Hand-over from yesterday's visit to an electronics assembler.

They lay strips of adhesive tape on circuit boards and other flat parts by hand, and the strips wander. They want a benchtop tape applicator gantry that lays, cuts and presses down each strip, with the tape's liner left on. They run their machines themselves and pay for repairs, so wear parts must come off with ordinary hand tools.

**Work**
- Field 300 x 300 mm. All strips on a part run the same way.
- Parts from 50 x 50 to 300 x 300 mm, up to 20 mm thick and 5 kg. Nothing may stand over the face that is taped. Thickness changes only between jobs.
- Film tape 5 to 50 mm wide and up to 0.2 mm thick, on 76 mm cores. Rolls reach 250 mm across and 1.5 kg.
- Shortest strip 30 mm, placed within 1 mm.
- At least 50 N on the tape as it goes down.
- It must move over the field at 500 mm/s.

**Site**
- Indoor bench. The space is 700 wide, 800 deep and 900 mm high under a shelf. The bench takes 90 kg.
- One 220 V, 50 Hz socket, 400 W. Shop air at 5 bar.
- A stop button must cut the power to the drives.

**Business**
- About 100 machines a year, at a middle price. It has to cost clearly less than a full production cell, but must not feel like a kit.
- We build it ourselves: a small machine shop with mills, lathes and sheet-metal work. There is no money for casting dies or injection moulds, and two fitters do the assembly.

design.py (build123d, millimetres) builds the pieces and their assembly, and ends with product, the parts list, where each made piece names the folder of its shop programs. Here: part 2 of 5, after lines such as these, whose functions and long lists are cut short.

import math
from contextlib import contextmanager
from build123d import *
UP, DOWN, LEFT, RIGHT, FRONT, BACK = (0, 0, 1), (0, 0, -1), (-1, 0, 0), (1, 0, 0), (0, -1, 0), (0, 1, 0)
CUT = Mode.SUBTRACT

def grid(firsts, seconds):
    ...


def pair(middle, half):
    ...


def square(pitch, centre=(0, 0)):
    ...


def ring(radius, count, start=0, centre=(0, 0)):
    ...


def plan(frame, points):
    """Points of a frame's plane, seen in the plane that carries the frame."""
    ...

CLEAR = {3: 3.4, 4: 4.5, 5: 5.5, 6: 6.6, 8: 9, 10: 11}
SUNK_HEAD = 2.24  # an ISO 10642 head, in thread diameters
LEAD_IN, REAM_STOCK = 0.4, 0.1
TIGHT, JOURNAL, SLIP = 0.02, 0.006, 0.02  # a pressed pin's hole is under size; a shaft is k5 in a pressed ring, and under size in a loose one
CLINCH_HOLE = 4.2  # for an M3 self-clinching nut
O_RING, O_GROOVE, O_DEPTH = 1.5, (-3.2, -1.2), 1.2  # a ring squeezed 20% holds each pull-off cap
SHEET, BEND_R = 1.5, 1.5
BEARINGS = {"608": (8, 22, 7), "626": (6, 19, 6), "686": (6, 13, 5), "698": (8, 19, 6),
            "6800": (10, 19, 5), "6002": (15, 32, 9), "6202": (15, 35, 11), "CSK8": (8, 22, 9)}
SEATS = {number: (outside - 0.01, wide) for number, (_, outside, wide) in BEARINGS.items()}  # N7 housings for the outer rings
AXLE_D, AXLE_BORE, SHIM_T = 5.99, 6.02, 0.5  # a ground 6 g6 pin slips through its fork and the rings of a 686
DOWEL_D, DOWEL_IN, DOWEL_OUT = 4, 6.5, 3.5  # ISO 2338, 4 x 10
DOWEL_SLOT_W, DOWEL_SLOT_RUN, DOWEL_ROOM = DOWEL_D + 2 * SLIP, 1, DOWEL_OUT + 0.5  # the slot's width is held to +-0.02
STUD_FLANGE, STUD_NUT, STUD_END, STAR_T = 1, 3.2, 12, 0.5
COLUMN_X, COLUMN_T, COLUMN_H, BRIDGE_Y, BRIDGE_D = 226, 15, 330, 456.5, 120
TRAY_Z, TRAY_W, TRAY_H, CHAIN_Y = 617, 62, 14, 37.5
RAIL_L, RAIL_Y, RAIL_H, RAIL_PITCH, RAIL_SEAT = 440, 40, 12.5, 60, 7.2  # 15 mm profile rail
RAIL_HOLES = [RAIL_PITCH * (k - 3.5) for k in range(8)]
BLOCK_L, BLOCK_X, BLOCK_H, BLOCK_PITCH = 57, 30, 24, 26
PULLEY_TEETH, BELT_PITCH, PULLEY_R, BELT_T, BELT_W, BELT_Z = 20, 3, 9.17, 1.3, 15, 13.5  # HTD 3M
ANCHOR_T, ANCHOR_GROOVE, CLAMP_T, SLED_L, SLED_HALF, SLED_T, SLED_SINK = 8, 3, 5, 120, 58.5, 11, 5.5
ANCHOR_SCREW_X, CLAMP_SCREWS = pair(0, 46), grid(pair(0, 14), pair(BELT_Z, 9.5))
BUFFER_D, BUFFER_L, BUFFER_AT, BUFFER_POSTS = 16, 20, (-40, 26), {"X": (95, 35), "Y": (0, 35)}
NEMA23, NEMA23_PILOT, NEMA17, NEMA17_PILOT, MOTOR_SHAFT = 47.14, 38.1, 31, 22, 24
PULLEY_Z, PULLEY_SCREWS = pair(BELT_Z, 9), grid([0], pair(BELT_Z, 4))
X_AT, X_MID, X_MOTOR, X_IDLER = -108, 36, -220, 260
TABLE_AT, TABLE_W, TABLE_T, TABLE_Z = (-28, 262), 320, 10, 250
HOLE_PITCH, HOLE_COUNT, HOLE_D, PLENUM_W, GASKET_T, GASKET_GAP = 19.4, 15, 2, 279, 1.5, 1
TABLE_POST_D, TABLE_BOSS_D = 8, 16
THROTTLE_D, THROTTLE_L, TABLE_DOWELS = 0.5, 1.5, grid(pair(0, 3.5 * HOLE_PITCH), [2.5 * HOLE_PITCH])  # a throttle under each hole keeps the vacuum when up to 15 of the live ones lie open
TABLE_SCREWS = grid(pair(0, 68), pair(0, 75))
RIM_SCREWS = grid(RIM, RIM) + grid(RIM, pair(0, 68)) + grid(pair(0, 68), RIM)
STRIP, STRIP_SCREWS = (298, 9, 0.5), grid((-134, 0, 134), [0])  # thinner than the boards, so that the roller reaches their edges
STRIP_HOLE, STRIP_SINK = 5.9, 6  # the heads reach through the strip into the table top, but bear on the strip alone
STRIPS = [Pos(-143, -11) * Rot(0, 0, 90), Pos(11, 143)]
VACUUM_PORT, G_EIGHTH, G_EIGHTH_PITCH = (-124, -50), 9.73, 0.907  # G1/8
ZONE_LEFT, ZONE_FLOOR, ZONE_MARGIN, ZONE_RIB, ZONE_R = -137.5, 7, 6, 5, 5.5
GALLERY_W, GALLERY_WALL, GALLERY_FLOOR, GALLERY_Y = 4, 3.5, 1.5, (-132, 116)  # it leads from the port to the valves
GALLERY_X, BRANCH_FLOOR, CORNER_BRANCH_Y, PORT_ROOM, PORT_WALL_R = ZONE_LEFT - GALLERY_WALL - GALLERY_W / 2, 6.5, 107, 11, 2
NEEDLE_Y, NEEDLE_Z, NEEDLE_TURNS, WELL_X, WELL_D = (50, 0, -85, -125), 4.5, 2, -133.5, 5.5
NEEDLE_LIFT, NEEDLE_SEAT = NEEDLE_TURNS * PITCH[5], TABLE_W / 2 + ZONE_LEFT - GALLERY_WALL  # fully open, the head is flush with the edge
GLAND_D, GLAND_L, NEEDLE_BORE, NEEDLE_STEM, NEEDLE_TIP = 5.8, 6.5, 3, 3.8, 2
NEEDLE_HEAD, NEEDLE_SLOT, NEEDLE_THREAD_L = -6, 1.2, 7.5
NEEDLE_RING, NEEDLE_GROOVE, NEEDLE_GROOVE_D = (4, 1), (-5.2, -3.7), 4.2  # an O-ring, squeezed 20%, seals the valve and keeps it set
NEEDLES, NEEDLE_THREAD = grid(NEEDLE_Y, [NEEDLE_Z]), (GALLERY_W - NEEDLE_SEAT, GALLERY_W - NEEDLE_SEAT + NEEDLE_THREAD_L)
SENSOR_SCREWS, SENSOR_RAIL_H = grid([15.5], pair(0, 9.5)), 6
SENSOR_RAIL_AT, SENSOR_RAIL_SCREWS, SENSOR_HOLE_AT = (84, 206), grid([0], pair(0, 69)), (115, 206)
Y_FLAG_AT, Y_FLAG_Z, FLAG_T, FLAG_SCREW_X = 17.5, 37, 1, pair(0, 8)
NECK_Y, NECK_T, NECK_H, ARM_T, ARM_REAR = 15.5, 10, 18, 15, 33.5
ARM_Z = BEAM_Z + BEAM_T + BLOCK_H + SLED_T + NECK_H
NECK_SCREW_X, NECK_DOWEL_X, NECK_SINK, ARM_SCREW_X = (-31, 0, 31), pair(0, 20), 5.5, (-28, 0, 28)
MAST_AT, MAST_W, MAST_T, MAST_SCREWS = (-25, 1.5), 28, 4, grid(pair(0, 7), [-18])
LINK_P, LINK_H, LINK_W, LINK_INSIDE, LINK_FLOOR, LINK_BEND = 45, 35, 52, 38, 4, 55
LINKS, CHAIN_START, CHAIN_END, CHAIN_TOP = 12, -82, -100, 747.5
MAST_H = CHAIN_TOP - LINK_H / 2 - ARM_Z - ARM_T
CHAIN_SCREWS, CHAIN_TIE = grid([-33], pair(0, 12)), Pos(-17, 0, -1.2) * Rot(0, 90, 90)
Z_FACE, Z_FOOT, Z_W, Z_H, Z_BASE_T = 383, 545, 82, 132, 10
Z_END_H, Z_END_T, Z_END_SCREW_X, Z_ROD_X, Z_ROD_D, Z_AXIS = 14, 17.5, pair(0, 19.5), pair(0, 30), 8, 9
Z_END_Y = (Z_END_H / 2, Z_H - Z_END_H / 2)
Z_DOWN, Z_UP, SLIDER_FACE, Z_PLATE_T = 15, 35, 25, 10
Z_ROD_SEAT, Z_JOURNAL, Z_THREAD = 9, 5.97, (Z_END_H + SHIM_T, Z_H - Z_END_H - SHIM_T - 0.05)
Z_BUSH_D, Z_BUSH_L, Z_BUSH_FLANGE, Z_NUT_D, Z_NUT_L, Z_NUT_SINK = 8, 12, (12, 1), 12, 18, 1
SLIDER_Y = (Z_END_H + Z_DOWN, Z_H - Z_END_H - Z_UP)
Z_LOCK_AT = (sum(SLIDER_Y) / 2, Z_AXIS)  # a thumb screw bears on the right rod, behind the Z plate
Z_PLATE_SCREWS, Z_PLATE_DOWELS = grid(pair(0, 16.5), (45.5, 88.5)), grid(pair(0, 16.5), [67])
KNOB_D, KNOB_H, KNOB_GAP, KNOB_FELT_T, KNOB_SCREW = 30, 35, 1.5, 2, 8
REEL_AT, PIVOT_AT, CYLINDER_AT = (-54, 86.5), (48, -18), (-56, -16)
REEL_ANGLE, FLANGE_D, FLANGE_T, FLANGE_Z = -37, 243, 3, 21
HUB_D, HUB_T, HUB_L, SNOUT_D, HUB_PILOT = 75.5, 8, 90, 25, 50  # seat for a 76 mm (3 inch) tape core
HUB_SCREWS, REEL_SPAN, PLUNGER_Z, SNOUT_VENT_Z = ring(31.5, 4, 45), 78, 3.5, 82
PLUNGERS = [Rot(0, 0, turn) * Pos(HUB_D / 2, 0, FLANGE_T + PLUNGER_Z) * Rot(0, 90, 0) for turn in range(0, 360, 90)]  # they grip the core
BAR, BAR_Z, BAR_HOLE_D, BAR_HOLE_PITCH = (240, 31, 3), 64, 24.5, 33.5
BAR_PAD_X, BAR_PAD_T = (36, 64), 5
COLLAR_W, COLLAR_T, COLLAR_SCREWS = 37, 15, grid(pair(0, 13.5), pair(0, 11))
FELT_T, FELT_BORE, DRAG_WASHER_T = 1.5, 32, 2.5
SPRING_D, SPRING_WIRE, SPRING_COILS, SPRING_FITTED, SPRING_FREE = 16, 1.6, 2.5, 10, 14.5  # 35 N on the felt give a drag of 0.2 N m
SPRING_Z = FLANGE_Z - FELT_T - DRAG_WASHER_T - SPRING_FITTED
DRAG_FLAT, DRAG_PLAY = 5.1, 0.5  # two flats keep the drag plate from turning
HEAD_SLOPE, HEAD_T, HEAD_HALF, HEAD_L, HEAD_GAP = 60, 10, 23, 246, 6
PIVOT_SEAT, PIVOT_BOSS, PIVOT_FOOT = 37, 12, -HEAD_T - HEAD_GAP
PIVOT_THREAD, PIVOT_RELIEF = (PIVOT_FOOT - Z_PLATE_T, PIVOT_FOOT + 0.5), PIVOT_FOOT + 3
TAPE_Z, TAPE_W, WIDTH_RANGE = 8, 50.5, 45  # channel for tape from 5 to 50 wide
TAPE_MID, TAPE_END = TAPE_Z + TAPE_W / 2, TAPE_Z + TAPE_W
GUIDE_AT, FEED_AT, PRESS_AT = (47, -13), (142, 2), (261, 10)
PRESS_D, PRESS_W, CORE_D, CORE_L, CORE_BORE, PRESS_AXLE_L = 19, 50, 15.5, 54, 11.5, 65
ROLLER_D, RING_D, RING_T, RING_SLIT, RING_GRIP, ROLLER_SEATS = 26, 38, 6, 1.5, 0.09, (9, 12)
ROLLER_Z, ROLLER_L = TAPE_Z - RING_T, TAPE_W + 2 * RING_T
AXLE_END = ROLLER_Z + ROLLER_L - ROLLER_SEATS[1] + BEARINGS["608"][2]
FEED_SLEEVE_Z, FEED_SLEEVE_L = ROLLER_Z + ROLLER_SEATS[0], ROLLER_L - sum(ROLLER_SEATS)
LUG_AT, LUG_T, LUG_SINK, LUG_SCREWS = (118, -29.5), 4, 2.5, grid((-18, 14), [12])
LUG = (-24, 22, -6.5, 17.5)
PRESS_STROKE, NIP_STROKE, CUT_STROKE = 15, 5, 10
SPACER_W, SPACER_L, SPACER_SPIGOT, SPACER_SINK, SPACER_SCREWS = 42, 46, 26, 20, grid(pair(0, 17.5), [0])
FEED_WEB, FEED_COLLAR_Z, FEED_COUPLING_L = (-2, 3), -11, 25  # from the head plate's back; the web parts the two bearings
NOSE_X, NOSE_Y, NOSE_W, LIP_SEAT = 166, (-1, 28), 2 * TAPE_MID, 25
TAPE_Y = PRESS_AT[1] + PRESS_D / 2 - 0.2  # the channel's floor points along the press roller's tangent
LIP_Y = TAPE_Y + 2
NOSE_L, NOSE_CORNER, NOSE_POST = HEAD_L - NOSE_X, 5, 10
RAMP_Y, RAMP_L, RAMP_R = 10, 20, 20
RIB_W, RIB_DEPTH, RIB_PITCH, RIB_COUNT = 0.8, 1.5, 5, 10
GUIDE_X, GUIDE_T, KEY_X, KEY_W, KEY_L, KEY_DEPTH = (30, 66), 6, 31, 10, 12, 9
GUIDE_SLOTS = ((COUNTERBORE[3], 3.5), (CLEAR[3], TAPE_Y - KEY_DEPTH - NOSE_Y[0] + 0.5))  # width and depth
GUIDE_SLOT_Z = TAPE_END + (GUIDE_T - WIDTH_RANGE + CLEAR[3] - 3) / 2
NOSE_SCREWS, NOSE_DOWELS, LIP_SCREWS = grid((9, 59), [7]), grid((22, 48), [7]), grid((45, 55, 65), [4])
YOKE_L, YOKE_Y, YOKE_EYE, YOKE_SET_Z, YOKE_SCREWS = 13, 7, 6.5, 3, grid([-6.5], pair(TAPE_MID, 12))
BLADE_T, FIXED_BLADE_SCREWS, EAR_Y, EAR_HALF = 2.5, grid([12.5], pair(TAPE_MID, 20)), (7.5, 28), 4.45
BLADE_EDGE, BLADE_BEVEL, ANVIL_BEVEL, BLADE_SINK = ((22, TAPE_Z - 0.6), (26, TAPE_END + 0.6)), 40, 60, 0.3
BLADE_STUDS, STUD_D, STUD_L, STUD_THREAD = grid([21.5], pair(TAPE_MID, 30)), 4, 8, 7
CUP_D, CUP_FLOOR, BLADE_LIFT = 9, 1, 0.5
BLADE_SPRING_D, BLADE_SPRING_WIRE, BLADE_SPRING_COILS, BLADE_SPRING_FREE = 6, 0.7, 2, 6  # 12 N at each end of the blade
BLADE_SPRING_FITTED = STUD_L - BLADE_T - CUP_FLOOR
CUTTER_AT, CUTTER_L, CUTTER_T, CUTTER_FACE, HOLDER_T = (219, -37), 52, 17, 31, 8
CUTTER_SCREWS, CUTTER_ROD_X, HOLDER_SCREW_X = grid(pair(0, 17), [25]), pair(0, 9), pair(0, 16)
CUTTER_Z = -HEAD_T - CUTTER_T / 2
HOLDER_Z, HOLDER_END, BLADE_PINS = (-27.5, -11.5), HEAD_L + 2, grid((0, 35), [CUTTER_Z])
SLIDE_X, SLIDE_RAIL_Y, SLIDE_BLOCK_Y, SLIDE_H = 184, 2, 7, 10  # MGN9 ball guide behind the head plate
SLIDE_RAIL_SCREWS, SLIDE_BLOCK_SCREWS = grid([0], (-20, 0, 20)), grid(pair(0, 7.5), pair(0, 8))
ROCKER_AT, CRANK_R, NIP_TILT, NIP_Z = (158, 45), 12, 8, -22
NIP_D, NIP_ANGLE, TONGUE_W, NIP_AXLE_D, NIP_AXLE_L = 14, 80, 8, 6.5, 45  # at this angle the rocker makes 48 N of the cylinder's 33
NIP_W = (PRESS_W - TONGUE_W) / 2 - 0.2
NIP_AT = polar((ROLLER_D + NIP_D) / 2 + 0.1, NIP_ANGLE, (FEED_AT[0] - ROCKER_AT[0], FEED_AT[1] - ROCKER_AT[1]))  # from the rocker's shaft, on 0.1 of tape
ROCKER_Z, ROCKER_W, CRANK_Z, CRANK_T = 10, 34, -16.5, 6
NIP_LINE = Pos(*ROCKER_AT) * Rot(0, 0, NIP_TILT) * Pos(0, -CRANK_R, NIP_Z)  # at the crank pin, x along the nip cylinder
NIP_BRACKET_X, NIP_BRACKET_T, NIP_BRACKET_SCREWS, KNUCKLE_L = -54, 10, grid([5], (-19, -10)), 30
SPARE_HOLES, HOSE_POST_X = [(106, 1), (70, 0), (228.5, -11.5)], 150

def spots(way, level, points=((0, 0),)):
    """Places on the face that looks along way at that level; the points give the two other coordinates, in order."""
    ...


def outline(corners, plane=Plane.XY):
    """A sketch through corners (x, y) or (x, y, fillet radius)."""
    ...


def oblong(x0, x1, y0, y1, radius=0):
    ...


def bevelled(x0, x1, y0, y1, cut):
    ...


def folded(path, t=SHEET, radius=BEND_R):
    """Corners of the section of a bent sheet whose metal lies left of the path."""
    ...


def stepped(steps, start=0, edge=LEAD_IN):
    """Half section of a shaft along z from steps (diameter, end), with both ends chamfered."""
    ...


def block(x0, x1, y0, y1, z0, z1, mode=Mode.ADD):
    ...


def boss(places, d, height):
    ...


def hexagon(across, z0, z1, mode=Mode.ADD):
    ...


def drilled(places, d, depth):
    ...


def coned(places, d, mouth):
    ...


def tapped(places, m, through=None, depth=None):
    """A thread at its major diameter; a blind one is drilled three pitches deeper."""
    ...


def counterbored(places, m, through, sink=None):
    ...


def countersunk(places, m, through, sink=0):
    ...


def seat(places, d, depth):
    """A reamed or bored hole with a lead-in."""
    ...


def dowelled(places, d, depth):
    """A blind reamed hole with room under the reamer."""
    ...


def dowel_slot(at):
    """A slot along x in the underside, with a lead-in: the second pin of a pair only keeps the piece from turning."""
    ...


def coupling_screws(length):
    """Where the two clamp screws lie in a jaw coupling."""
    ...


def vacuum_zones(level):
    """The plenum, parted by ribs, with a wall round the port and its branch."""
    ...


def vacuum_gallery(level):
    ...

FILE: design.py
def vacuum_branches(level):
    """From the gallery to the port, and to the corner zone."""
    with BuildSketch(Plane.XY.offset(level), mode=Mode.PRIVATE) as branches:
        for x, y in (VACUUM_PORT, (WELL_X, CORNER_BRANCH_Y)):
            SlotCenterPoint(((GALLERY_X + x) / 2, y), (x, y), GALLERY_W)
        with Locations(VACUUM_PORT):
            Circle(PORT_ROOM / 2)
    return branches.sketch


def make_vacuum_tray():
    valves = spots(LEFT, -TABLE_W / 2, NEEDLES)
    with BuildPart() as part:
        block(*pair(0, TABLE_W / 2), *pair(0, TABLE_W / 2), 0, TABLE_T - GASKET_GAP)
        for room in (vacuum_zones(ZONE_FLOOR), vacuum_branches(BRANCH_FLOOR), vacuum_gallery(GALLERY_FLOOR)):
            extrude(room, TABLE_T, mode=CUT)
        boss(spots(UP, 0, TABLE_SCREWS), TABLE_BOSS_D, TABLE_T - GASKET_GAP)
        boss(spots(UP, 0, TABLE_SCREWS + TABLE_DOWELS + RIM_SCREWS), TABLE_POST_D, TABLE_T)  # the top rests on these
        drilled(spots(DOWN, 0, TABLE_SCREWS), CLEAR[5], TABLE_T)
        dowelled(spots(DOWN, 0, TABLE_DOWELS[:1]), DOWEL_D, DOWEL_ROOM)
        dowel_slot(TABLE_DOWELS[1])
        tapped(spots(DOWN, 0, RIM_SCREWS), 4, TABLE_T)
        tapped(spots(DOWN, 0, [VACUUM_PORT]), G_EIGHTH, TABLE_T)
        # Each valve crosses the gallery and seats in a bore that leads to a well in its zone
        dowelled(valves, GLAND_D, GLAND_L)
        tapped(valves, 5, NEEDLE_SEAT - GALLERY_W)
        drilled(valves, NEEDLE_BORE, TABLE_W / 2 + WELL_X)
        drilled(spots(UP, ZONE_FLOOR, grid([WELL_X], NEEDLE_Y)), WELL_D, 2 * (ZONE_FLOOR - NEEDLE_Z))
    return part.part


def make_zone_valve():
    """An M5 needle with a 90 degree cone, drawn shut; z = 0 is the table's edge."""
    tip, cone = (-NEEDLE_SEAT + (d - NEEDLE_BORE) / 2 for d in (NEEDLE_TIP, NEEDLE_STEM))
    stem, head, edge = NEEDLE_STEM / 2, GLAND_D / 2 - 0.05, 0.2
    with BuildPart() as part:
        nose = [(0, tip), (NEEDLE_TIP / 2, tip), (stem, cone), (stem, NEEDLE_THREAD[0] + stem - 2.5), (2.5, NEEDLE_THREAD[0])]
        top = [(2.5, NEEDLE_HEAD), (head, NEEDLE_HEAD), (head, -NEEDLE_LIFT - edge), (head - edge, -NEEDLE_LIFT), (0, -NEEDLE_LIFT)]
        revolve(outline(nose + top, Plane.XZ), Axis.Z)
        revolve(outline(oblong(stem, head, NEEDLE_THREAD[1], NEEDLE_HEAD), Plane.XZ), Axis.Z, mode=CUT)  # thread relief
        revolve(outline(oblong(NEEDLE_GROOVE_D / 2, head, *NEEDLE_GROOVE), Plane.XZ), Axis.Z, mode=CUT)
        block(*pair(0, GLAND_D / 2), *pair(0, NEEDLE_SLOT / 2), -NEEDLE_LIFT - NEEDLE_SLOT, 0, CUT)
    return part.part


def make_table_gasket():
    with BuildPart() as part:
        with BuildSketch():
            RectangleRounded(TABLE_W, TABLE_W, 1)
            with Locations(*RIM_SCREWS):
                Circle(TABLE_POST_D / 2 + 0.2, mode=CUT)
        extrude(amount=GASKET_T)
        for room in (vacuum_zones(0), vacuum_branches(0), vacuum_gallery(0)):  # its adhesive back keeps the webs on the tray's ribs
            extrude(room, GASKET_T, mode=CUT)
    return part.part


def make_post_gasket():  # seals a screw that passes through the plenum
    return sleeve(TABLE_POST_D + 0.4, TABLE_BOSS_D, GASKET_T)


def make_table_top():
    with BuildPart() as part:
        block(*pair(0, TABLE_W / 2), *pair(0, TABLE_W / 2), 0, TABLE_T)
        with Locations((0, 0, TABLE_T)), GridLocations(HOLE_PITCH, HOLE_PITCH, HOLE_COUNT, HOLE_COUNT):
            CounterBoreHole(THROTTLE_D / 2, HOLE_D / 2, TABLE_T - THROTTLE_L, TABLE_T)
        counterbored(spots(UP, TABLE_T, RIM_SCREWS), 4, TABLE_T)
        counterbored(spots(UP, TABLE_T, TABLE_SCREWS), 5, TABLE_T, 7)
        strip_screws = spots(UP, TABLE_T, [p for at in STRIPS for p in plan(at, STRIP_SCREWS)])
        tapped(strip_screws, 3, depth=6)
        coned(strip_screws, 3, STRIP_SINK)
    return part.part


def make_locating_strip():
    with BuildPart() as part:
        with BuildSketch():
            RectangleRounded(*STRIP[:2], 1)
            with Locations(*STRIP_SCREWS):
                Circle(STRIP_HOLE / 2, mode=CUT)
        extrude(amount=STRIP[2])
        coned(spots(UP, STRIP[2], STRIP_SCREWS), STRIP_HOLE, SUNK_HEAD * 3)  # the heads lie flush, as the roller's yoke passes over them
    return part.part


def make_sensor_rail():
    with BuildPart() as part:
        block(-4.5, 4.5, -75, 75, 0, SENSOR_RAIL_H)
        block(-3.25, 3.25, -75, 75, SENSOR_RAIL_H - 2, SENSOR_RAIL_H, CUT)
        drilled(spots(DOWN, 0, SENSOR_RAIL_SCREWS), CLEAR[3], SENSOR_RAIL_H)
        tapped(spots(DOWN, 0, [(0, y) for _, y in SENSOR_SCREWS]), 3, SENSOR_RAIL_H)
    return part.part


def make_y_flag():
    with BuildPart() as part:
        extrude(outline([(-13, 4.5, 1), (-13, -4.5, 1), (17, -4.5, 2), (17, -24, 1), (38, -24, 1), (38, 4.5, 1)]), FLAG_T)
        drilled(spots(DOWN, 0, grid(FLAG_SCREW_X, [0])), CLEAR[3], FLAG_T)
    return part.part


def make_x_flag():
    with BuildPart() as part:
        extrude(outline(oblong(-14, 64, -4, 5, 1)), FLAG_T)
        drilled(spots(DOWN, 0, grid(FLAG_SCREW_X, [0])), CLEAR[3], FLAG_T)
    return part.part


# ---------------------------------------------------------------- carriage and Z slide


def make_carriage_neck():  # of steel, as the press force bends it; two pins stand out at both ends
    with BuildPart() as part:
        block(-38, 38, *pair(0, NECK_T / 2), 0, NECK_H)
        drilled(spots(UP, NECK_H, grid(NECK_SCREW_X, [0])), CLEAR[6], NECK_H)
        seat(spots(UP, NECK_H, grid(NECK_DOWEL_X, [0])), DOWEL_D - TIGHT, NECK_H)
    return part.part


def make_carriage_arm():
    nose = Z_FACE + Z_BASE_T - BRIDGE_Y
    with BuildPart() as part:
        block(*pair(0, Z_W / 2), nose, ARM_REAR, 0, ARM_T)
        counterbored(spots(UP, ARM_T, grid(NECK_SCREW_X, [NECK_Y])), 6, ARM_T, NECK_SINK)
        dowelled(spots(DOWN, 0, grid(NECK_DOWEL_X, [NECK_Y])), DOWEL_D, 7)
        tapped(spots(FRONT, nose, grid(ARM_SCREW_X, [ARM_T / 2])), 5, depth=14)
        tapped(spots(UP, ARM_T, plan(Pos(*MAST_AT), MAST_SCREWS)), 4)
        tapped(spots(BACK, ARM_REAR, grid(FLAG_SCREW_X, [ARM_T / 2])), 3)
    return part.part


def make_chain_mast():
    reach = CHAIN_Y - MAST_AT[1]
    with BuildPart() as part:
        path = [(-26, 0), (MAST_T, 0), (MAST_T, MAST_H - MAST_T), (reach + LINK_W / 2, MAST_H - MAST_T)]
        extrude(outline(folded(path, MAST_T, MAST_T), Plane.YZ), MAST_W / 2, both=True)
        drilled(spots(DOWN, 0, MAST_SCREWS), CLEAR[4], MAST_T)
        tapped(spots(UP, MAST_H, plan(Pos(CHAIN_END - X_AT - MAST_AT[0], reach), CHAIN_SCREWS)), 3, MAST_T)
    return part.part


def make_z_base():
    with BuildPart() as part:
        block(*pair(0, Z_W / 2), 0, Z_H, -Z_BASE_T, 0)
        counterbored(spots(UP, 0, grid(ARM_SCREW_X, [ARM_Z + ARM_T / 2 - Z_FOOT])), 5, Z_BASE_T)
        tapped(spots(UP, 0, grid(Z_END_SCREW_X, Z_END_Y)), 5, Z_BASE_T)
    return part.part


def make_z_end_block():
    inner = spots(BACK, Z_END_H / 2, [(0, Z_AXIS)])
    with BuildPart() as part:
        extrude(outline(bevelled(*pair(0, Z_W / 2), *pair(0, Z_END_H / 2), 1)), Z_END_T)
        dowelled(spots(BACK, Z_END_H / 2, grid(Z_ROD_X, [Z_AXIS])), Z_ROD_D - 0.02, Z_ROD_SEAT)
        drilled(inner, Z_BUSH_FLANGE[0] + 0.5, Z_BUSH_FLANGE[1])
        seat([inner[0] * Pos(0, 0, -Z_BUSH_FLANGE[1])], Z_BUSH_D, Z_END_H)
        counterbored(spots(UP, Z_END_T, grid(Z_END_SCREW_X, [0])), 5, Z_END_T)
    return part.part

def make_z_slider():
    low, high = SLIDER_Y
    half, web = Z_W / 2, Z_END_T + 0.5
    with BuildPart() as part:
        block(-half, half, low, high, 1, SLIDER_FACE)
        ears = [(half, high), (half, high + 26), (16.5, high + 26), (16.5, high + 12, 5.5)]  # they rise in front of the upper block
        extrude(outline(ears + [(-c[0], *c[1:]) for c in ears[::-1]], Plane.XY.offset(web)), SLIDER_FACE - web)
        seat(spots(FRONT, low, grid(Z_ROD_X, [Z_AXIS])), Z_ROD_D + 2, high - low)
        seat(spots(FRONT, low, [(0, Z_AXIS)]), Z_NUT_D, Z_NUT_SINK + Z_NUT_L)
        drilled(spots(FRONT, low, [(0, Z_AXIS)]), CLEAR[8], high - low)
        tapped(spots(RIGHT, half, [Z_LOCK_AT]), 5, half - Z_ROD_X[1])
        tapped(spots(UP, SLIDER_FACE, Z_PLATE_SCREWS), 5, SLIDER_FACE)
        dowelled(spots(UP, SLIDER_FACE, Z_PLATE_DOWELS), 4 - TIGHT, 8)
        drilled(spots(UP, SLIDER_FACE, [(36, high + 21)]), CLEAR[5], SLIDER_FACE)
    return part.part


def make_z_nut():  # pressed in from below, so that the slider stands on it
    with BuildPart() as part:
        revolve(stepped([(Z_NUT_D + 0.04, Z_NUT_L)]), Axis.Z)
        tapped(spots(UP, Z_NUT_L), 8, Z_NUT_L)
    return part.part


def make_z_screw():
    top = Z_H + KNOB_GAP + 15
    with BuildPart() as part:
        revolve(stepped([(Z_JOURNAL, Z_THREAD[0]), (8, Z_THREAD[1]), (Z_JOURNAL, top)], 2), Axis.Z)  # M8 between the journals
        block(2.5, 4, -3, 3, top - 13, top, CUT)
    return part.part


def make_z_knob():
    with BuildPart() as part:
        revolve(stepped([(KNOB_D, KNOB_H)], edge=1.5), Axis.Z)
        with PolarLocations(KNOB_D / 2 + 2.8, 18):  # finger flutes
            Cylinder(3.5, 14, align=(Align.CENTER, Align.CENTER, Align.MIN), mode=CUT)
        dowelled(spots(DOWN, 0), 6, 16)
        tapped(spots(RIGHT, KNOB_D / 2, [(0, KNOB_SCREW)]), 4, KNOB_D / 2)
    return part.part


def make_knob_washer():  # its drag keeps the Z screw from creeping
    return sleeve(6.3, 17, KNOB_FELT_T)


def make_z_plate():
    x, y = REEL_AT
    with BuildPart() as part:
        corners = [(-64, -35, 2), (65, -35, 2), (65, 97.5), (62, 100.5), (x - 14, 100.5, 6), (x - 14, y - 12), (-64, y - 20, 8)]
        extrude(outline(corners), -Z_PLATE_T)
        counterbored(spots(UP, 0, Z_PLATE_SCREWS), 5, Z_PLATE_T, 5)
        dowelled(spots(DOWN, -Z_PLATE_T, Z_PLATE_DOWELS), 4 + SLIP, 6)
        counterbored(spots(DOWN, -Z_PLATE_T, [REEL_AT]), 6, Z_PLATE_T)
        tapped(spots(UP, 0, [PIVOT_AT]), 10, Z_PLATE_T)
        tapped(spots(UP, 0, [CYLINDER_AT]), 5, Z_PLATE_T)
    return part.part


# ---------------------------------------------------------------- reel


def make_reel_axle():
    with BuildPart() as part:
        revolve(stepped([(12, FLANGE_Z), (BEARINGS["6800"][0] - SLIP, FLANGE_Z + REEL_SPAN)]), Axis.Z)  # M12 x 1 for the drag nut
        for x in pair(0, DRAG_FLAT + 1):
            block(*pair(x, 1), -6, 6, SPRING_Z + SPRING_FITTED - DRAG_PLAY, FLANGE_Z, CUT)
        tapped(spots(DOWN, 0), 6, depth=11)
        tapped(spots(UP, FLANGE_Z + REEL_SPAN), 6, depth=11)
    return part.part


def make_reel_hub():
    outside, wide = SEATS["6800"]
    r, face = HUB_D / 2, FLANGE_T + HUB_T
    with BuildPart() as part:
        snout = SNOUT_D / 2 - 0.03
        section = [(8, 0), (HUB_PILOT / 2, 0), (HUB_PILOT / 2, FLANGE_T), (r, FLANGE_T), (r, face - 1), (r - 1, face), (snout, face),
                   (snout, HUB_L - LEAD_IN), (snout - LEAD_IN, HUB_L), (8, HUB_L)]
        revolve(outline(section, Plane.XZ), Axis.Z)
        seat(spots(DOWN, 0), outside, wide)
        seat(spots(UP, HUB_L), outside, HUB_L - REEL_SPAN + wide)
        tapped(spots(UP, face, HUB_SCREWS), 4, HUB_T)
        tapped(PLUNGERS, 4, depth=11)
        drilled(spots(FRONT, -SNOUT_D / 2, [(0, SNOUT_VENT_Z)]), 2.6, SNOUT_D / 2)  # lets the air out from under the cap
    return part.part


def cap_features(bore, d, height):
    """A cap whose grooved spigot slips into a bearing's seat."""
    revolve(stepped([(bore - 0.15, 0), (d, height)], -4.6, 0.8), Axis.Z)
    revolve(outline(oblong(bore / 2 - O_DEPTH, bore / 2, *O_GROOVE), Plane.XZ), Axis.Z, mode=CUT)


def make_reel_cap():
    with BuildPart() as part:
        cap_features(BEARINGS["6800"][1], SNOUT_D - 0.3, 4)
    return part.part


def make_reel_flange():
    with BuildPart() as part:
        with BuildSketch():
            Circle(FLANGE_D / 2)
            Circle(HUB_PILOT / 2 + 0.15, mode=CUT)
            with Locations(*HUB_SCREWS):
                Circle(CLEAR[4] / 2, mode=CUT)
        extrude(amount=FLANGE_T)
    return part.part


def make_retaining_bar():
    with BuildPart() as part:
        with BuildSketch():
            RectangleRounded(*BAR[:2], 3)
            Circle(SNOUT_D / 2 + 0.15, mode=CUT)
            with Locations(*[(k * BAR_HOLE_PITCH, 0) for k in (-3, -2, -1, 1, 2, 3)]):
                Circle(BAR_HOLE_D / 2, mode=CUT)
            with Locations(*COLLAR_SCREWS):
                Circle(CLEAR[3] / 2, mode=CUT)
        extrude(amount=BAR[2])
    return part.part


def make_bar_pad():  # reaches over the hub to clamp the narrowest roll
    with BuildPart() as part:
        with BuildSketch():
            add(outline(oblong(*BAR_PAD_X, *pair(0, BAR[1] / 2), 1)))
            Circle(HUB_D / 2 + 1.2, mode=CUT)
            with Locations((BAR_HOLE_PITCH, 0), (2 * BAR_HOLE_PITCH, 0)):
                Circle(BAR_HOLE_D / 2, mode=CUT)
        extrude(amount=BAR_PAD_T)
    return part.part


def make_reel_collar():
    with BuildPart() as part:
        extrude(outline(bevelled(*pair(0, COLLAR_W / 2), *pair(0, COLLAR_W / 2 - 2), 2.5)), COLLAR_T)
        seat(spots(DOWN, 0), SNOUT_D, COLLAR_T)
        tapped(spots(DOWN, 0, COLLAR_SCREWS), 3, COLLAR_T)
        tapped(spots(LEFT, -COLLAR_W / 2, [(0, COLLAR_T / 2 + 1)]), 5, COLLAR_W / 2)
    return part.part


def make_drag_washer():
    with BuildPart() as part:
        with BuildSketch():
            Circle(HUB_PILOT / 2)
            Circle(FELT_BORE / 2, mode=CUT)
        extrude(amount=FELT_T)
    return part.part


def make_drag_plate():
    with BuildPart() as part:
        with BuildSketch():
            Circle(HUB_PILOT / 2)
            Circle(6.2, mode=CUT)
            with Locations(*grid(pair(0, DRAG_FLAT + 1.2), [0])):
                Rectangle(2, 10)
        extrude(amount=DRAG_WASHER_T)
    return part.part


def make_drag_spring():
    return sleeve(SPRING_D - 2 * SPRING_WIRE, SPRING_D, SPRING_FITTED)


# ---------------------------------------------------------------- tape head


def make_head_plate():
    x, y = ROCKER_AT
    lug = Pos(*LUG_AT)
    with BuildPart() as part:
        ear = [(x + 32, HEAD_HALF, 8), (x + 6, y + 10, 8), (x - 10, y + 10, 8), (x - 10, HEAD_HALF, 7)]
        top = [(-19, HEAD_HALF), (-25, HEAD_HALF - 6), (-25, 6 - HEAD_HALF), (-19, -HEAD_HALF)]
        extrude(outline([(HEAD_L - 0.5, -HEAD_HALF), (HEAD_L - 0.5, HEAD_HALF), *ear, *top]), -HEAD_T)
        pocket = oblong(LUG[0] - 0.2, LUG[1] + 0.2, LUG[2], LUG[3] + 0.2, 2.2)
        extrude(outline(pocket, Plane(lug)), -LUG_SINK, mode=CUT)
        drilled(spots(UP, 0, [LUG_AT]), 20, HEAD_T)  # room for the rod end
        counterbored(spots(DOWN, -HEAD_T, plan(lug, LUG_SCREWS)), 4, HEAD_T, 4)
        seat(spots(UP, 0), PIVOT_SEAT, HEAD_T)
        # rollers and feed motor
        seat(spots(DOWN, -HEAD_T, [FEED_AT]), SPACER_SPIGOT, HEAD_T)
        counterbored(spots(UP, 0, plan(Pos(*FEED_AT), SPACER_SCREWS)), 3, HEAD_T)
        counterbored(spots(DOWN, -HEAD_T, [GUIDE_AT, *plan(Pos(NOSE_X, 0), NOSE_SCREWS)]), 5, HEAD_T)
        seat(spots(UP, 0, plan(Pos(NOSE_X, 0), NOSE_DOWELS)), 4 - TIGHT, HEAD_T)
        # nip and cutter
        seat(spots(UP, 0, [ROCKER_AT]), 12, HEAD_T)
        behind = plan(NIP_LINE * Pos(NIP_BRACKET_X, 0), NIP_BRACKET_SCREWS) + plan(Pos(*CUTTER_AT), CUTTER_SCREWS)
        tapped(spots(DOWN, -HEAD_T, behind + plan(Pos(SLIDE_X, SLIDE_RAIL_Y), SLIDE_RAIL_SCREWS)), 3, depth=6.5)
        tapped(spots(UP, 0, SPARE_HOLES), 3, HEAD_T)
        tapped(spots(FRONT, -HEAD_HALF, [(HOSE_POST_X, -HEAD_T / 2)]), 5, depth=8.5)
    return part.part


def make_pivot_housing():
    with BuildPart() as part:
        revolve(stepped([(PIVOT_SEAT - 0.04, 0), (41, PIVOT_BOSS)], -HEAD_T), Axis.Z)
        drilled(spots(UP, PIVOT_BOSS), 29, PIVOT_BOSS + HEAD_T)
        seat(spots(UP, PIVOT_BOSS), *SEATS["6202"])
        seat(spots(DOWN, -HEAD_T), *SEATS["6002"])
    return part.part


def make_pivot_pin():
    with BuildPart() as part:
        steps = [(10, PIVOT_THREAD[1]), (8, PIVOT_RELIEF), (BEARINGS["6202"][0] - SLIP, PIVOT_BOSS), (21, PIVOT_BOSS + 4)]  # M10 and its relief
        revolve(stepped(steps, PIVOT_THREAD[0], 0.8), Axis.Z)
        block(-11, 11, -1.1, 1.1, PIVOT_BOSS + 2.5, PIVOT_BOSS + 4, CUT)
    return part.part


def make_pivot_spacer():
    return sleeve(15.25, 20, HEAD_GAP)


def make_press_lug():
    with BuildPart() as part:
        extrude(outline(oblong(*LUG, 2)), LUG_T)
        drilled(spots(DOWN, 0), 4.1, LUG_T)
        tapped(spots(DOWN, 0, LUG_SCREWS), 4, LUG_T)
    return part.part


def make_tape_roller():
    with BuildPart() as part:
        revolve(stepped([(ROLLER_D, ROLLER_L)]), Axis.Z)
        drilled(spots(DOWN, 0), 18, ROLLER_L)
        seat(spots(DOWN, 0), SEATS["608"][0], ROLLER_SEATS[0])
        seat(spots(UP, ROLLER_L), SEATS["608"][0], ROLLER_SEATS[1])
    return part.part


def make_feed_roller():
    """The same shell, knurled between its rings so that it bites into the tape's back."""
    return make_tape_roller()


def make_guide_ring():
    """Stays at the end of its roller, locked by a set screw."""
    with BuildPart() as part:
        revolve(stepped([(RING_D, RING_T)], edge=0.6), Axis.Z)
        seat(spots(UP, RING_T), ROLLER_D + 0.15, RING_T)
        tapped(spots(RIGHT, RING_D / 2, [(0, RING_T / 2)]), 3, RING_D / 2)
    return part.part


def make_width_ring():
    """Is slit and springs on the guide roller, along which 3 N push it to suit the tape's width."""
    with BuildPart() as part:
        revolve(stepped([(RING_D, RING_T)], edge=0.6), Axis.Z)
        seat(spots(UP, RING_T), ROLLER_D - RING_GRIP, RING_T)
        block(0, RING_D, *pair(0, RING_SLIT / 2), 0, RING_T, CUT)
    return part.part


def make_roller_cap():
    with BuildPart() as part:
        cap_features(BEARINGS["608"][1], 27, 8)
        drilled(spots(UP, 0), 12, 5)
    return part.part


def make_guide_axle():
    with BuildPart() as part:
        revolve(stepped([(11.5, ROLLER_Z + ROLLER_SEATS[0] - BEARINGS["608"][2]), (BEARINGS["608"][0] - SLIP, AXLE_END)]), Axis.Z)
        tapped(spots(DOWN, 0) + spots(UP, AXLE_END), 5, depth=10)
    return part.part


def make_feed_shaft():  # every ring slips on, and the end screw clamps them all against the collar
    bore, _, wide = BEARINGS["698"]
    end = HEAD_T + AXLE_END - 0.5
    with BuildPart() as part:
        revolve(stepped([(bore - SLIP, FEED_COLLAR_Z), (11, FEED_WEB[0] - wide), (bore - SLIP / 2, end)], FEED_COLLAR_Z - 9), Axis.Z)
        tapped(spots(UP, end), 5, depth=10)
    return part.part


def make_feed_sleeve():
    return sleeve(8.2, 12, FEED_SLEEVE_L)


def make_motor_spacer():  # carries both bearings of the feed shaft in line with the motor
    room = FEED_WEB[0] - BEARINGS["698"][2]
    y, z = coupling_screws(FEED_COUPLING_L)[0]
    with BuildPart() as part:
        extrude(outline(bevelled(*pair(0, SPACER_W / 2), *pair(0, SPACER_W / 2), 2)), -SPACER_L)
        boss(spots(UP, 0), SPACER_SPIGOT - 0.04, HEAD_T)
        drilled(spots(UP, HEAD_T), 17, SPACER_L)
        seat(spots(UP, HEAD_T), *SEATS["608"])
        seat(spots(DOWN, -SPACER_L), NEMA17_PILOT, SPACER_L + room)  # NEMA 17 pilot
        seat(spots(DOWN, room), *SEATS["698"])
        counterbored(spots(UP, 0, square(NEMA17)), 3, SPACER_L, SPACER_SINK)
        tapped(spots(UP, 0, SPACER_SCREWS), 3)
        drilled(spots(RIGHT, SPACER_W / 2, [(y, FEED_COLLAR_Z - FEED_COUPLING_L + z)]), 6.5, SPACER_W / 2)  # the key reaches the coupling's screw here
    return part.part


def make_nose():
    near, far = NOSE_Y
    wall, rear, post = TAPE_END + GUIDE_T, KEY_X + KEY_W / 2, NOSE_L - NOSE_POST
    with BuildPart() as part:
        block(0, NOSE_L, near, far, 0, NOSE_W)
        extrude(outline([(0, far), (NOSE_CORNER, far), (0, far - NOSE_CORNER)]), NOSE_W, mode=CUT)
        block(NOSE_L - YOKE_L, NOSE_L, near, YOKE_Y, 0, NOSE_W, CUT)
        # tape channel with its ramp, the side guide's bay and the seat of the lip
        channel = [(0, 0), (rear, 0), (rear, TAPE_Z - 2), (rear + 6, TAPE_Z), (NOSE_L, TAPE_Z), (NOSE_L, TAPE_END), (post, TAPE_END), (post, wall, 3.2), (0, wall)]
        extrude(outline(channel, Plane.XZ.offset(-far)), far - TAPE_Y, mode=CUT)
        extrude(outline([(0, RAMP_Y), (RAMP_L, TAPE_Y, RAMP_R), (rear, TAPE_Y), (rear, far), (0, far)]), wall, mode=CUT)
        block(0, post, LIP_SEAT, far, 0, TAPE_Z, CUT)
        tapped(spots(BACK, LIP_SEAT, LIP_SCREWS), 3, depth=7)
        # the side guide's keyway and the slot of its screw
        extrude(outline(oblong(*pair(KEY_X, KEY_W / 2), -KEY_W, wall, 3.2), Plane.XZ.offset(-TAPE_Y)), KEY_DEPTH, mode=CUT)
        for wide, depth in GUIDE_SLOTS:
            with BuildSketch(Plane.XZ.offset(-near)):
                with Locations((KEY_X, GUIDE_SLOT_Z)):
                    SlotCenterToCenter(WIDTH_RANGE, wide, rotation=90)
            extrude(amount=-depth, mode=CUT)
        tapped(spots(DOWN, 0, NOSE_SCREWS), 5)
        dowelled(spots(DOWN, 0, NOSE_DOWELS), 4 + SLIP, 8)
        tapped(spots(FRONT, YOKE_Y, plan(Pos(NOSE_L, 0), YOKE_SCREWS)), 3, depth=8.5)
        tapped(spots(RIGHT, NOSE_L, FIXED_BLADE_SCREWS), 3)
        tapped(spots(RIGHT, NOSE_L, BLADE_STUDS), 3, depth=6)
    return part.part


def make_side_guide():
    """The channel's front wall: it is slid to the tape's edge in a keyway, and clamped through the channel's floor."""
    start, end = GUIDE_X
    left, right = pair(KEY_X, KEY_W / 2 - 0.04)
    wall, foot = TAPE_END + GUIDE_T, TAPE_Y - KEY_DEPTH + 0.2
    with BuildPart() as part:
        extrude(outline([(left, TAPE_END + 1.5), (start, TAPE_END), (end, TAPE_END), (end, wall), (left, wall, 3.3)], Plane.XZ.offset(-TAPE_Y)), TAPE_Y - LIP_Y + 0.2)
        extrude(outline([(left, wall - KEY_L), (right, wall - KEY_L), (right, wall, 3.3), (left, wall, 3.3)], Plane.XZ.offset(-TAPE_Y)), TAPE_Y - foot)
        tapped(spots(FRONT, foot, [(KEY_X, TAPE_END + GUIDE_T / 2)]), 3, depth=7)
    return part.part


def make_guide_lip():  # taut tape runs clear of it, and a pushed end meets only its thin ribs
    far, ribs = NOSE_Y[1], [TAPE_MID + RIB_PITCH * (k - (RIB_COUNT - 1) / 2) for k in range(RIB_COUNT)]
    roof = LIP_Y + RIB_DEPTH
    with BuildPart() as part:
        extrude(outline([(6, roof + 3), (12, roof), (NOSE_L, roof), (NOSE_L, far), (6, far)], Plane.XY.offset(TAPE_Z + 0.1)), TAPE_W - 0.2)
        for z in ribs:
            extrude(outline([(12, roof), (20, LIP_Y), (NOSE_L - 2, LIP_Y), (NOSE_L, LIP_Y + 0.5), (NOSE_L, roof)], Plane.XY.offset(z)), RIB_W / 2, both=True)
        block(KEY_X + KEY_W / 2, NOSE_L - NOSE_POST - 0.5, LIP_SEAT, far, 0, TAPE_Z + 1)
        drilled(spots(BACK, far, LIP_SCREWS), CLEAR[3], far - LIP_SEAT)
    return part.part


def make_roller_yoke():
    """Stands on the nose's end; x runs from there."""
    x, y = PRESS_AT[0] - HEAD_L, PRESS_AT[1]
    near, inside = NOSE_Y[0], CORE_L / 2 + SHIM_T + 0.1
    with BuildPart() as part:
        eye = [(x + YOKE_EYE, y - 3, 5), (x + YOKE_EYE, y + YOKE_EYE, 6), (x - YOKE_EYE, y + YOKE_EYE, 5), (x - YOKE_EYE, YOKE_Y)]
        extrude(outline([(-YOKE_L, near), (x, near, 8), *eye, (-YOKE_L, YOKE_Y)], Plane.XY.offset(TAPE_MID)), NOSE_W / 2, both=True)
        extrude(outline(oblong(-0.5, 40, *pair(TAPE_MID, inside), 3.2), Plane.XZ), 20, both=True, mode=CUT)
        seat(spots(UP, NOSE_W, [(x, y)]), AXLE_BORE, NOSE_W)
        tapped(spots(BACK, y + YOKE_EYE, [(x, YOKE_SET_Z)]), 3, YOKE_EYE)  # locks the axle, so that a worn roller can be changed
        counterbored(spots(FRONT, near, YOKE_SCREWS), 3, YOKE_Y - near)
    return part.part


def make_press_core():  # its bare ends centre it in the tyre's mould
    with BuildPart() as part:
        Cylinder(CORE_D / 2, CORE_L)
        drilled(spots(UP, CORE_L / 2), CORE_BORE, CORE_L)
        seat(spots(UP, CORE_L / 2) + spots(DOWN, -CORE_L / 2), *SEATS["686"])
    return part.part


def make_press_sleeve():  # lies between the inner rings
    return sleeve(6.1, 8, CORE_L - 2 * BEARINGS["686"][2])


def make_press_tyre():
    return sleeve(CORE_D, PRESS_D, PRESS_W)


def make_fixed_blade():
    """Lies on the nose's end: x is the head's y, y runs across the tape."""
    with BuildPart() as part:
        relief = BLADE_T / math.tan(math.radians(ANVIL_BEVEL))
        extrude(outline([(EAR_Y[0], 0), (TAPE_Y - relief, 0), (TAPE_Y, BLADE_T), (EAR_Y[0], BLADE_T)], Plane.XZ.offset(-TAPE_MID)), TAPE_W / 2 + 1, both=True)
        for _, y in BLADE_STUDS:  # the moving blade rides on these ears, which are ground flat with the edge
            block(*EAR_Y, *pair(y, EAR_HALF), 0, BLADE_T)
        countersunk(spots(UP, BLADE_T, FIXED_BLADE_SCREWS), 3, BLADE_T, BLADE_SINK)
        drilled(spots(UP, BLADE_T, BLADE_STUDS), 3.1, BLADE_T)
    return part.part


def make_moving_blade():
    """A guillotine: it floats on the holder's two pins, springs press both its forks on the fixed blade, and its slanted edge shears the tape."""
    heel, toe = BLADE_EDGE
    (stud, near), (_, far) = BLADE_STUDS
    back, tip, tail = CUTTER_FACE + HOLDER_T + 2, EAR_Y[0] + CUT_STROKE, pair(CUTTER_Z, 5.5)
    along = Vector(*toe) - Vector(*heel)
    with BuildPart() as part:
        with BuildSketch():
            foot = [(tip, tail[1], 5), (-5, tail[1], 2), (-5, tail[0], 2), (back, tail[0], 2), (back, 15)]
            add(outline([(tip, toe[1]), toe, heel, (tip, heel[1]), *foot, (back - 3.5, far + EAR_HALF, 2), (tip, far + EAR_HALF)]))
            with Locations((stud, near), (stud, far)):
                SlotCenterToCenter(2 * CUT_STROKE, STUD_D + 0.4, mode=CUT)
        extrude(amount=BLADE_T)
        run = BLADE_T / math.tan(math.radians(BLADE_BEVEL))
        edge = Plane((*toe, 0), x_dir=(along.Y, -along.X, 0), z_dir=-along)
        extrude(outline([(0, 0), (run, BLADE_T), (0, BLADE_T)], edge), along.length, mode=CUT)
        drilled(spots(DOWN, 0, BLADE_PINS), DOWEL_D + 0.1, BLADE_T)
    return part.part


def make_blade_cup():  # slides on the moving blade, and keeps glue out of its spring
    high = STUD_L - BLADE_T - BLADE_LIFT
    with BuildPart() as part:
        boss(spots(UP, 0), CUP_D, high)
        drilled(spots(UP, high), STUD_D + 0.1, high)
        drilled(spots(UP, high), BLADE_SPRING_D + 0.3, high - CUP_FLOOR)
    return part.part


def make_blade_spring():
    return sleeve(BLADE_SPRING_D - 2 * BLADE_SPRING_WIRE, BLADE_SPRING_D, BLADE_SPRING_FITTED)


def make_blade_holder():
    """Straddles the cutter cylinder: the ball guide under one leg takes the cut's moment, and the other leg's pins draw the blade."""
    (back, front), (left, right), top = HOLDER_Z, pair(CUTTER_AT[0], 24), CUTTER_FACE + HOLDER_T
    side, low = SLIDE_X - 11, SLIDE_BLOCK_Y - 13
    with BuildPart() as part:
        inside = [(left, low), (left, CUTTER_FACE, 3.2), (right, CUTTER_FACE, 3.2), (right, -27)]
        extrude(outline([*inside, (HOLDER_END, -27), (HOLDER_END, top), (left, top), (side, SLIDE_BLOCK_Y + 11), (side, low)], Plane.XY.offset(back)), front - back)
        block(side, left, low, top, -HEAD_T - SLIDE_H, front, CUT)
        drilled(spots(DOWN, back, plan(Pos(SLIDE_X, SLIDE_BLOCK_Y), SLIDE_BLOCK_SCREWS)), CLEAR[3], front - back)
        counterbored(spots(BACK, top, [(CUTTER_AT[0] + x, CUTTER_Z) for x in HOLDER_SCREW_X]), 3, HOLDER_T, 3)
        seat(spots(RIGHT, HOLDER_END, BLADE_PINS[:1]), DOWEL_D - TIGHT, HOLDER_END - right)
        dowelled(spots(RIGHT, HOLDER_END, BLADE_PINS[1:]), DOWEL_D - TIGHT, 6)
    return part.part


def make_nip_bracket():
    with BuildPart() as part:
        block(0, NIP_BRACKET_T, -24, 10, -8, -HEAD_T - NIP_Z)
        tapped(spots(LEFT, 0), 8, NIP_BRACKET_T)  # M8 x 1 nose of a 10 mm pen cylinder
        drilled(spots(DOWN, -8, NIP_BRACKET_SCREWS), CLEAR[3], 20)
    return part.part


def make_nip_knuckle():
    with BuildPart() as part:
        extrude(outline(bevelled(-KNUCKLE_L, 5, -5, 5, 1)), 5, both=True)
        seat(spots(UP, 5), 4 - TIGHT, 10)
        tapped(spots(LEFT, -KNUCKLE_L), 4)
    return part.part


def make_nip_crank():
    with BuildPart() as part:
        extrude(outline([(-8, 9, 4), (-8, -4), (-5, -CRANK_R - 6, 3), (5, -CRANK_R - 6, 3), (8, -4), (8, 9, 4)]), CRANK_T)
        with BuildSketch():
            with Locations((0, -CRANK_R - 0.5)):
                SlotCenterToCenter(2, 4.3, rotation=90)
        extrude(amount=CRANK_T, mode=CUT)
        seat(spots(UP, CRANK_T), 8, CRANK_T)
        tapped(spots(BACK, 9, [(0, CRANK_T / 2)]), 3, 9)
    return part.part


def make_rocker_shaft():
    end = ROCKER_Z + ROCKER_W
    with BuildPart() as part:
        revolve(stepped([(7.96, end - 6)], CRANK_Z), Axis.Z)
        block(-4, 4, 3.5, 5, CRANK_Z, CRANK_Z + CRANK_T, CUT)
        block(-4, 4, 3.5, 5, ROCKER_Z + 8, end, CUT)
    return part.part


def make_nip_rocker():
    """Drawn square to its shaft's flat, which stands at the nip cylinder's tilt; its tongue lies between the two rollers."""
    x, y = plan(Rot(0, 0, -NIP_TILT), [NIP_AT])[0]
    low, high = pair(TAPE_MID - ROCKER_Z, TONGUE_W / 2)
    eye = NIP_D / 2 - 1.5
    with BuildPart() as part:
        extrude(outline([(9, 8, 1), (-8, 8, 1), (-8, -3, 8), (x - eye, y + 3, eye), (x - eye, y - eye, eye), (x + 3, y - eye, eye), (9, -7)]), ROCKER_W)
        for span in ((0, low), (high, ROCKER_W)):
            block(-30, 10, -35, y + NIP_D / 2 + 1, *span, CUT)
        dowelled(spots(DOWN, 0), 8, ROCKER_W - 5.5)
        seat(spots(UP, high, [(x, y)]), NIP_AXLE_D - TIGHT, TONGUE_W)
        tapped(spots(BACK, 8, [(0, ROCKER_W / 2)]), 5, 8)
    return part.part


def make_nip_axle():
    with BuildPart() as part:
        revolve(stepped([(6, -TONGUE_W / 2), (NIP_AXLE_D, TONGUE_W / 2), (6, NIP_AXLE_L / 2)], -NIP_AXLE_L / 2), Axis.Z)
        tapped(spots(DOWN, -NIP_AXLE_L / 2) + spots(UP, NIP_AXLE_L / 2), 3, depth=7)
    return part.part


def make_nip_roller():  # two of them reach from one edge of the channel to the other
    with BuildPart() as part:
        revolve(stepped([(NIP_D, NIP_W)], edge=0.3), Axis.Z)
        drilled(spots(UP, NIP_W), 6.2, NIP_W)
        drilled(spots(UP, NIP_W), 8, (PRESS_W - NIP_AXLE_L) / 2 + 0.1)
    return part.part


# ---------------------------------------------------------------- standard parts

KEY = {3: 2.5, 4: 3, 5: 4, 6: 5}


def sleeve(bore, outside, length):
    with BuildPart() as part:
        with BuildSketch():
            Circle(outside / 2)
            Circle(bore / 2, mode=CUT)
        extrude(amount=length)
    return part.part


def shank(m, length):
    return [(0, -length), (0.38 * m, -length), (m / 2, 0.12 * m - length)]


def make_cap_screw(m, length):
    r = {3: 5.5, 4: 7, 5: 8.5, 6: 10}[m] / 2
    with BuildPart() as part:
        revolve(outline([*shank(m, length), (m / 2, 0), (r, 0), (r, 0.9 * m), (r - 0.1 * m, m), (0, m)], Plane.XZ), Axis.Z)
        hexagon(KEY[m], 0.45 * m, m, CUT)
    return part.part


def make_button_screw(m, length):
    r, h = {3: 5.7, 4: 7.6, 5: 9.5, 6: 10.5}[m] / 2, 0.55 * m
    with BuildPart() as part:
        with BuildSketch(Plane.XZ):
            with BuildLine():
                Polyline((0.5 * r, h), (0, h), *shank(m, length), (m / 2, 0), (r, 0), (r, 0.15 * h))
                RadiusArc((r, 0.15 * h), (0.5 * r, h), -1.2 * r)
            make_face()
        revolve(axis=Axis.Z)
        hexagon({3: 2, 4: 2.5, 5: 3, 6: 4}[m], 0.4 * h, h, CUT)
    return part.part


def make_sunk_screw(m, length):
    with BuildPart() as part:
        revolve(outline([*shank(m, length), (m / 2, -0.62 * m), (1.12 * m, 0), (0, 0)], Plane.XZ), Axis.Z)
        hexagon(KEY[m] - 0.5, -0.44 * m, 0, CUT)
    return part.part


def make_set_screw(m, length):
    with BuildPart() as part:
        revolve(outline([*shank(m, length), (m / 2, 0), (0, 0)], Plane.XZ), Axis.Z)
        hexagon(m / 2, -m / 2, 0, CUT)
    return part.part


def make_nut(m, across, height):
    with BuildPart() as part:
        hexagon(across, 0, height)
        revolve(stepped([(1.16 * across, height)], edge=0.08 * across), Axis.Z, mode=Mode.INTERSECT)
        drilled(spots(DOWN, 0), m, height)
    return part.part


def make_pin(d, length):
    with BuildPart() as part:
        revolve(stepped([(d, length)]), Axis.Z)
    return part.part


def make_inner_ring(number):
    bore, outside, wide = BEARINGS[number]
    return sleeve(bore, bore + 0.32 * (outside - bore), wide)

def make_outer_ring(number):
    """With its balls and seals."""
    bore, outside, wide = BEARINGS[number]
    with BuildPart() as part:
        boss(spots(UP, 0), outside, wide)
        drilled(spots(DOWN, 0), bore + 0.32 * (outside - bore) + 0.1, wide)
        drilled(spots(DOWN, 0) + spots(UP, wide), outside - 0.25 * (outside - bore), 0.3)
    return part.part


def make_foot():
    with BuildPart() as part:
        revolve(outline([(0, 5), (19, 5), (19, 14), (9, 24), (5, 24), (5, 64), (0, 64)], Plane.XZ), Axis.Z)
        hexagon(14, 24, 30)
    return part.part


def make_lifting_eye():
    """DIN 580, M8."""
    with BuildPart() as part:
        revolve(stepped([(8, 0), (20, 6)], -13), Axis.Z)
        with Locations((0, 0, 19)):
            Torus(14, 4, rotation=(0, 90, 0))
    return part.part


def make_foot_pad():
    with BuildPart() as part:
        revolve(stepped([(38, 5)], edge=0.6), Axis.Z)
    return part.part


def make_hex_spacer(m, length):
    with BuildPart() as part:
        hexagon({4: 7, 5: 8}[m], 0, length)
        boss(spots(DOWN, 0), m, m + 2)
        drilled(spots(UP, length), m, 1.5 * m)
    return part.part


def make_clinch_nut():
    with BuildPart() as part:
        revolve(stepped([(CLINCH_HOLE, 0), (6.3, 1.5)], -0.9, 0.1), Axis.Z)
        drilled(spots(UP, 1.5), 3, 3)
    return part.part


def make_earth_stud():
    with BuildPart() as part:
        revolve(stepped([(5.5, STUD_FLANGE), (4, STUD_END)], edge=0.2), Axis.Z)
    return part.part


def make_star_washer():
    """DIN 6798 A, as pressed flat: its teeth bite through a coat, and keep the screw from turning."""
    with BuildPart() as part:
        with BuildSketch():
            Circle(4)
            Circle(4.3 / 2, mode=CUT)
            with PolarLocations(4, 10):
                Rectangle(2, 0.5, mode=CUT)
        extrude(amount=STAR_T)
    return part.part


def make_o_ring(bore, cord=O_RING):
    with BuildPart() as part:
        Torus((bore + cord) / 2, cord / 2)
    return part.part


def make_ball_plunger():
    with BuildPart() as part:
        revolve(stepped([(4, 0.1)], -8.9), Axis.Z)
        with Locations((0, 0, -0.35)):
            Sphere(1.25)
    return part.part


def make_grommet():
    with BuildPart() as part:
        section = [(9, -SHEET - 2), (13, -SHEET - 2, 1), (13, -SHEET), (11, -SHEET), (11, 0), (13, 0), (13, 2, 1), (9, 2)]
        revolve(outline(section, Plane.XZ), Axis.Z)
    return part.part


def make_flanged_bush():
    flange, thick = Z_BUSH_FLANGE
    with BuildPart() as part:
        revolve(stepped([(Z_BUSH_D + 0.03, -thick), (flange, 0)], -Z_BUSH_L, 0.2), Axis.Z)
        drilled(spots(UP, 0), 6.02, Z_BUSH_L)
    return part.part


def make_thumb_screw():
    """DIN 653, M5 x 20, with its tip at z = 0."""
    with BuildPart() as part:
        revolve(stepped([(5, 20), (20, 24)]), Axis.Z)
    return part.part


def make_clamp_lever():
    """Its M5 stud runs up from the tip at z = 0; the handle stands out along x."""
    with BuildPart() as part:
        revolve(stepped([(5, 20), (9, 25), (13, 39), (7, 41)]), Axis.Z)
        with BuildSketch(Plane.YZ.offset(3)):
            with Locations((0, 33)):
                RectangleRounded(10, 10, 2.5)
        with BuildSketch(Plane.YZ.offset(40)):
            with Locations((0, 46)):
                RectangleRounded(7, 5.5, 2)
        loft()
        with Locations((40, 0, 45.5)):
            Sphere(4.6)
    return part.part


# ---------------------------------------------------------------- bought motion parts


def rail_section(play=0):
    side = [(7.5 + play, -play), (7.5 + play, 6 + play), (6 + play, 7.5), (7.5 + play, 9 - play), (7.5 + play, RAIL_H + play)]
    return outline(side + [(-y, z) for y, z in side[::-1]], Plane.YZ)


def make_rail():
    with BuildPart() as part:
        extrude(rail_section(), RAIL_L / 2, both=True)
        drilled(spots(UP, RAIL_H, grid(RAIL_HOLES, [0])), CLEAR[4], RAIL_H)
        drilled(spots(UP, RAIL_H, grid(RAIL_HOLES, [0])), 7.5, RAIL_H - RAIL_SEAT)
    return part.part


def make_rail_block():
    with BuildPart() as part:
        block(-20, 20, -17, 17, 4.5, BLOCK_H)
        block(*pair(0, BLOCK_L / 2), -16.5, 16.5, 4.5, BLOCK_H - 1)  # end caps and wipers
        extrude(rail_section(0.04), BLOCK_L, both=True, mode=CUT)
        drilled(spots(UP, BLOCK_H, square(BLOCK_PITCH)), 4, 6)
    return part.part


def slide_section(play=0):
    side = [(4.5 + play, -play), (4.5 + play, 3.7 + play), (3.7 + play, 4.5), (4.5 + play, 5.3 - play), (4.5 + play, 6.5 + play)]
    return outline(side + [(-x, z) for x, z in side[::-1]], Plane.XZ)


def make_cutter_rail():
    with BuildPart() as part:
        extrude(slide_section(), 25, both=True)
        drilled(spots(UP, 6.5, SLIDE_RAIL_SCREWS), 3.5, 6.5)
        drilled(spots(UP, 6.5, SLIDE_RAIL_SCREWS), 6, 3.5)
    return part.part


def make_cutter_block():
    with BuildPart() as part:
        block(-10, 10, -15, 15, 2, SLIDE_H)
        block(-9.7, 9.7, -20, 20, 2, SLIDE_H - 0.3)  # end caps and wipers
        extrude(slide_section(0.015), 20, both=True, mode=CUT)
        drilled(spots(UP, SLIDE_H, SLIDE_BLOCK_SCREWS), 3, 3)
    return part.part


def make_buffer():
    with BuildPart() as part:
        revolve(stepped([(5, 0), (BUFFER_D, BUFFER_L)], -6), Axis.Z)
    return part.part


def toothed_drum():
    revolve(stepped([(23, BELT_Z - 8), (2 * PULLEY_R, BELT_Z + 8), (23, BELT_Z + 9)], BELT_Z - 9, 0.3), Axis.Z)
    drilled(spots(UP, BELT_Z + 8, ring(PULLEY_R - 0.3, PULLEY_TEETH, 9)), 1.8, 16)


def make_drive_pulley():
    with BuildPart() as part:
        toothed_drum()
        drilled(spots(UP, PULLEY_Z[1]), 8, 18)
        drilled(spots(RIGHT, 10, PULLEY_SCREWS), 4, 10)
    return part.part


def make_idler_pulley():
    with BuildPart() as part:
        toothed_drum()
        drilled(spots(UP, BELT_Z + 9), 11.6, 18)
        drilled(spots(UP, BELT_Z + 9) + spots(DOWN, BELT_Z - 9), *SEATS["686"])
    return part.part


def make_belt(centres):
    with BuildPart() as part:
        with BuildSketch(Plane.XY.offset(BELT_Z)):
            with Locations((centres / 2, 0)):
                SlotCenterToCenter(centres, 2 * (PULLEY_R + BELT_T))
                SlotCenterToCenter(centres, 2 * PULLEY_R, mode=CUT)
        extrude(amount=BELT_W / 2, both=True)
    return part.part


def make_belt_clamp():
    with BuildPart() as part:
        block(-20, 20, -CLAMP_T, 0, *pair(BELT_Z, 12.5))
        drilled(spots(UP, BELT_Z + BELT_W / 2, [(BELT_PITCH * k, -0.3) for k in range(-6, 7)]), 1.8, BELT_W)
        drilled(spots(BACK, 0, CLAMP_SCREWS), 3, CLAMP_T)
    return part.part


def rotor_section(d, shaft, length, play=0):
    return stepped([(d + play, 8 - length - play), (3.5 * d + 6 * play, -8 + play), (d + play, shaft + play)], 2 - length - play)


def make_stepper(length):
    """NEMA 23 stator with its encoder cap; the face lies at z = 0."""
    with BuildPart() as part:
        extrude(outline(oblong(-28.5, 28.5, -28.5, 28.5, 4)), -length - 22)
        with BuildSketch(Plane.XY.offset(-5)):
            with Locations(*square(57)):
                RectangleRounded(20, 20, 4)
        extrude(amount=-length - 22, mode=CUT)
        with BuildSketch(Plane.XY.offset(-10), Plane.XY.offset(-length)):  # seams of the end bells
            Rectangle(60, 60)
            Rectangle(56, 56, mode=CUT)
        extrude(amount=0.8, mode=CUT)
        boss(spots(UP, 0), NEMA23_PILOT - 0.05, 1.6)
        drilled(spots(UP, 0, square(NEMA23)), CLEAR[4], 5)
        boss(spots(LEFT, -28.5, [(0, 10 - length), (0, -11 - length)]), 10, 4)  # motor and encoder sockets
        revolve(rotor_section(8, MOTOR_SHAFT, length, 0.08), Axis.Z, mode=CUT)
    return part.part


def make_feed_stepper():
    """NEMA 17 stator."""
    with BuildPart() as part:
        extrude(outline(bevelled(-21, 21, -21, 21, 4)), -40)
        boss(spots(UP, 0), NEMA17_PILOT - 0.05, 2)
        drilled(spots(UP, 0, square(NEMA17)), 3, 5)
        block(-8, 8, -27, -21, -39, -30)  # socket
        revolve(rotor_section(5, MOTOR_SHAFT, 40, 0.08), Axis.Z, mode=CUT)
    return part.part


def make_rotor(d, shaft, length):
    with BuildPart() as part:
        revolve(rotor_section(d, shaft, length), Axis.Z)
        block(d / 2 - 0.5, d, -d, d, 5, shaft, CUT)
    return part.part
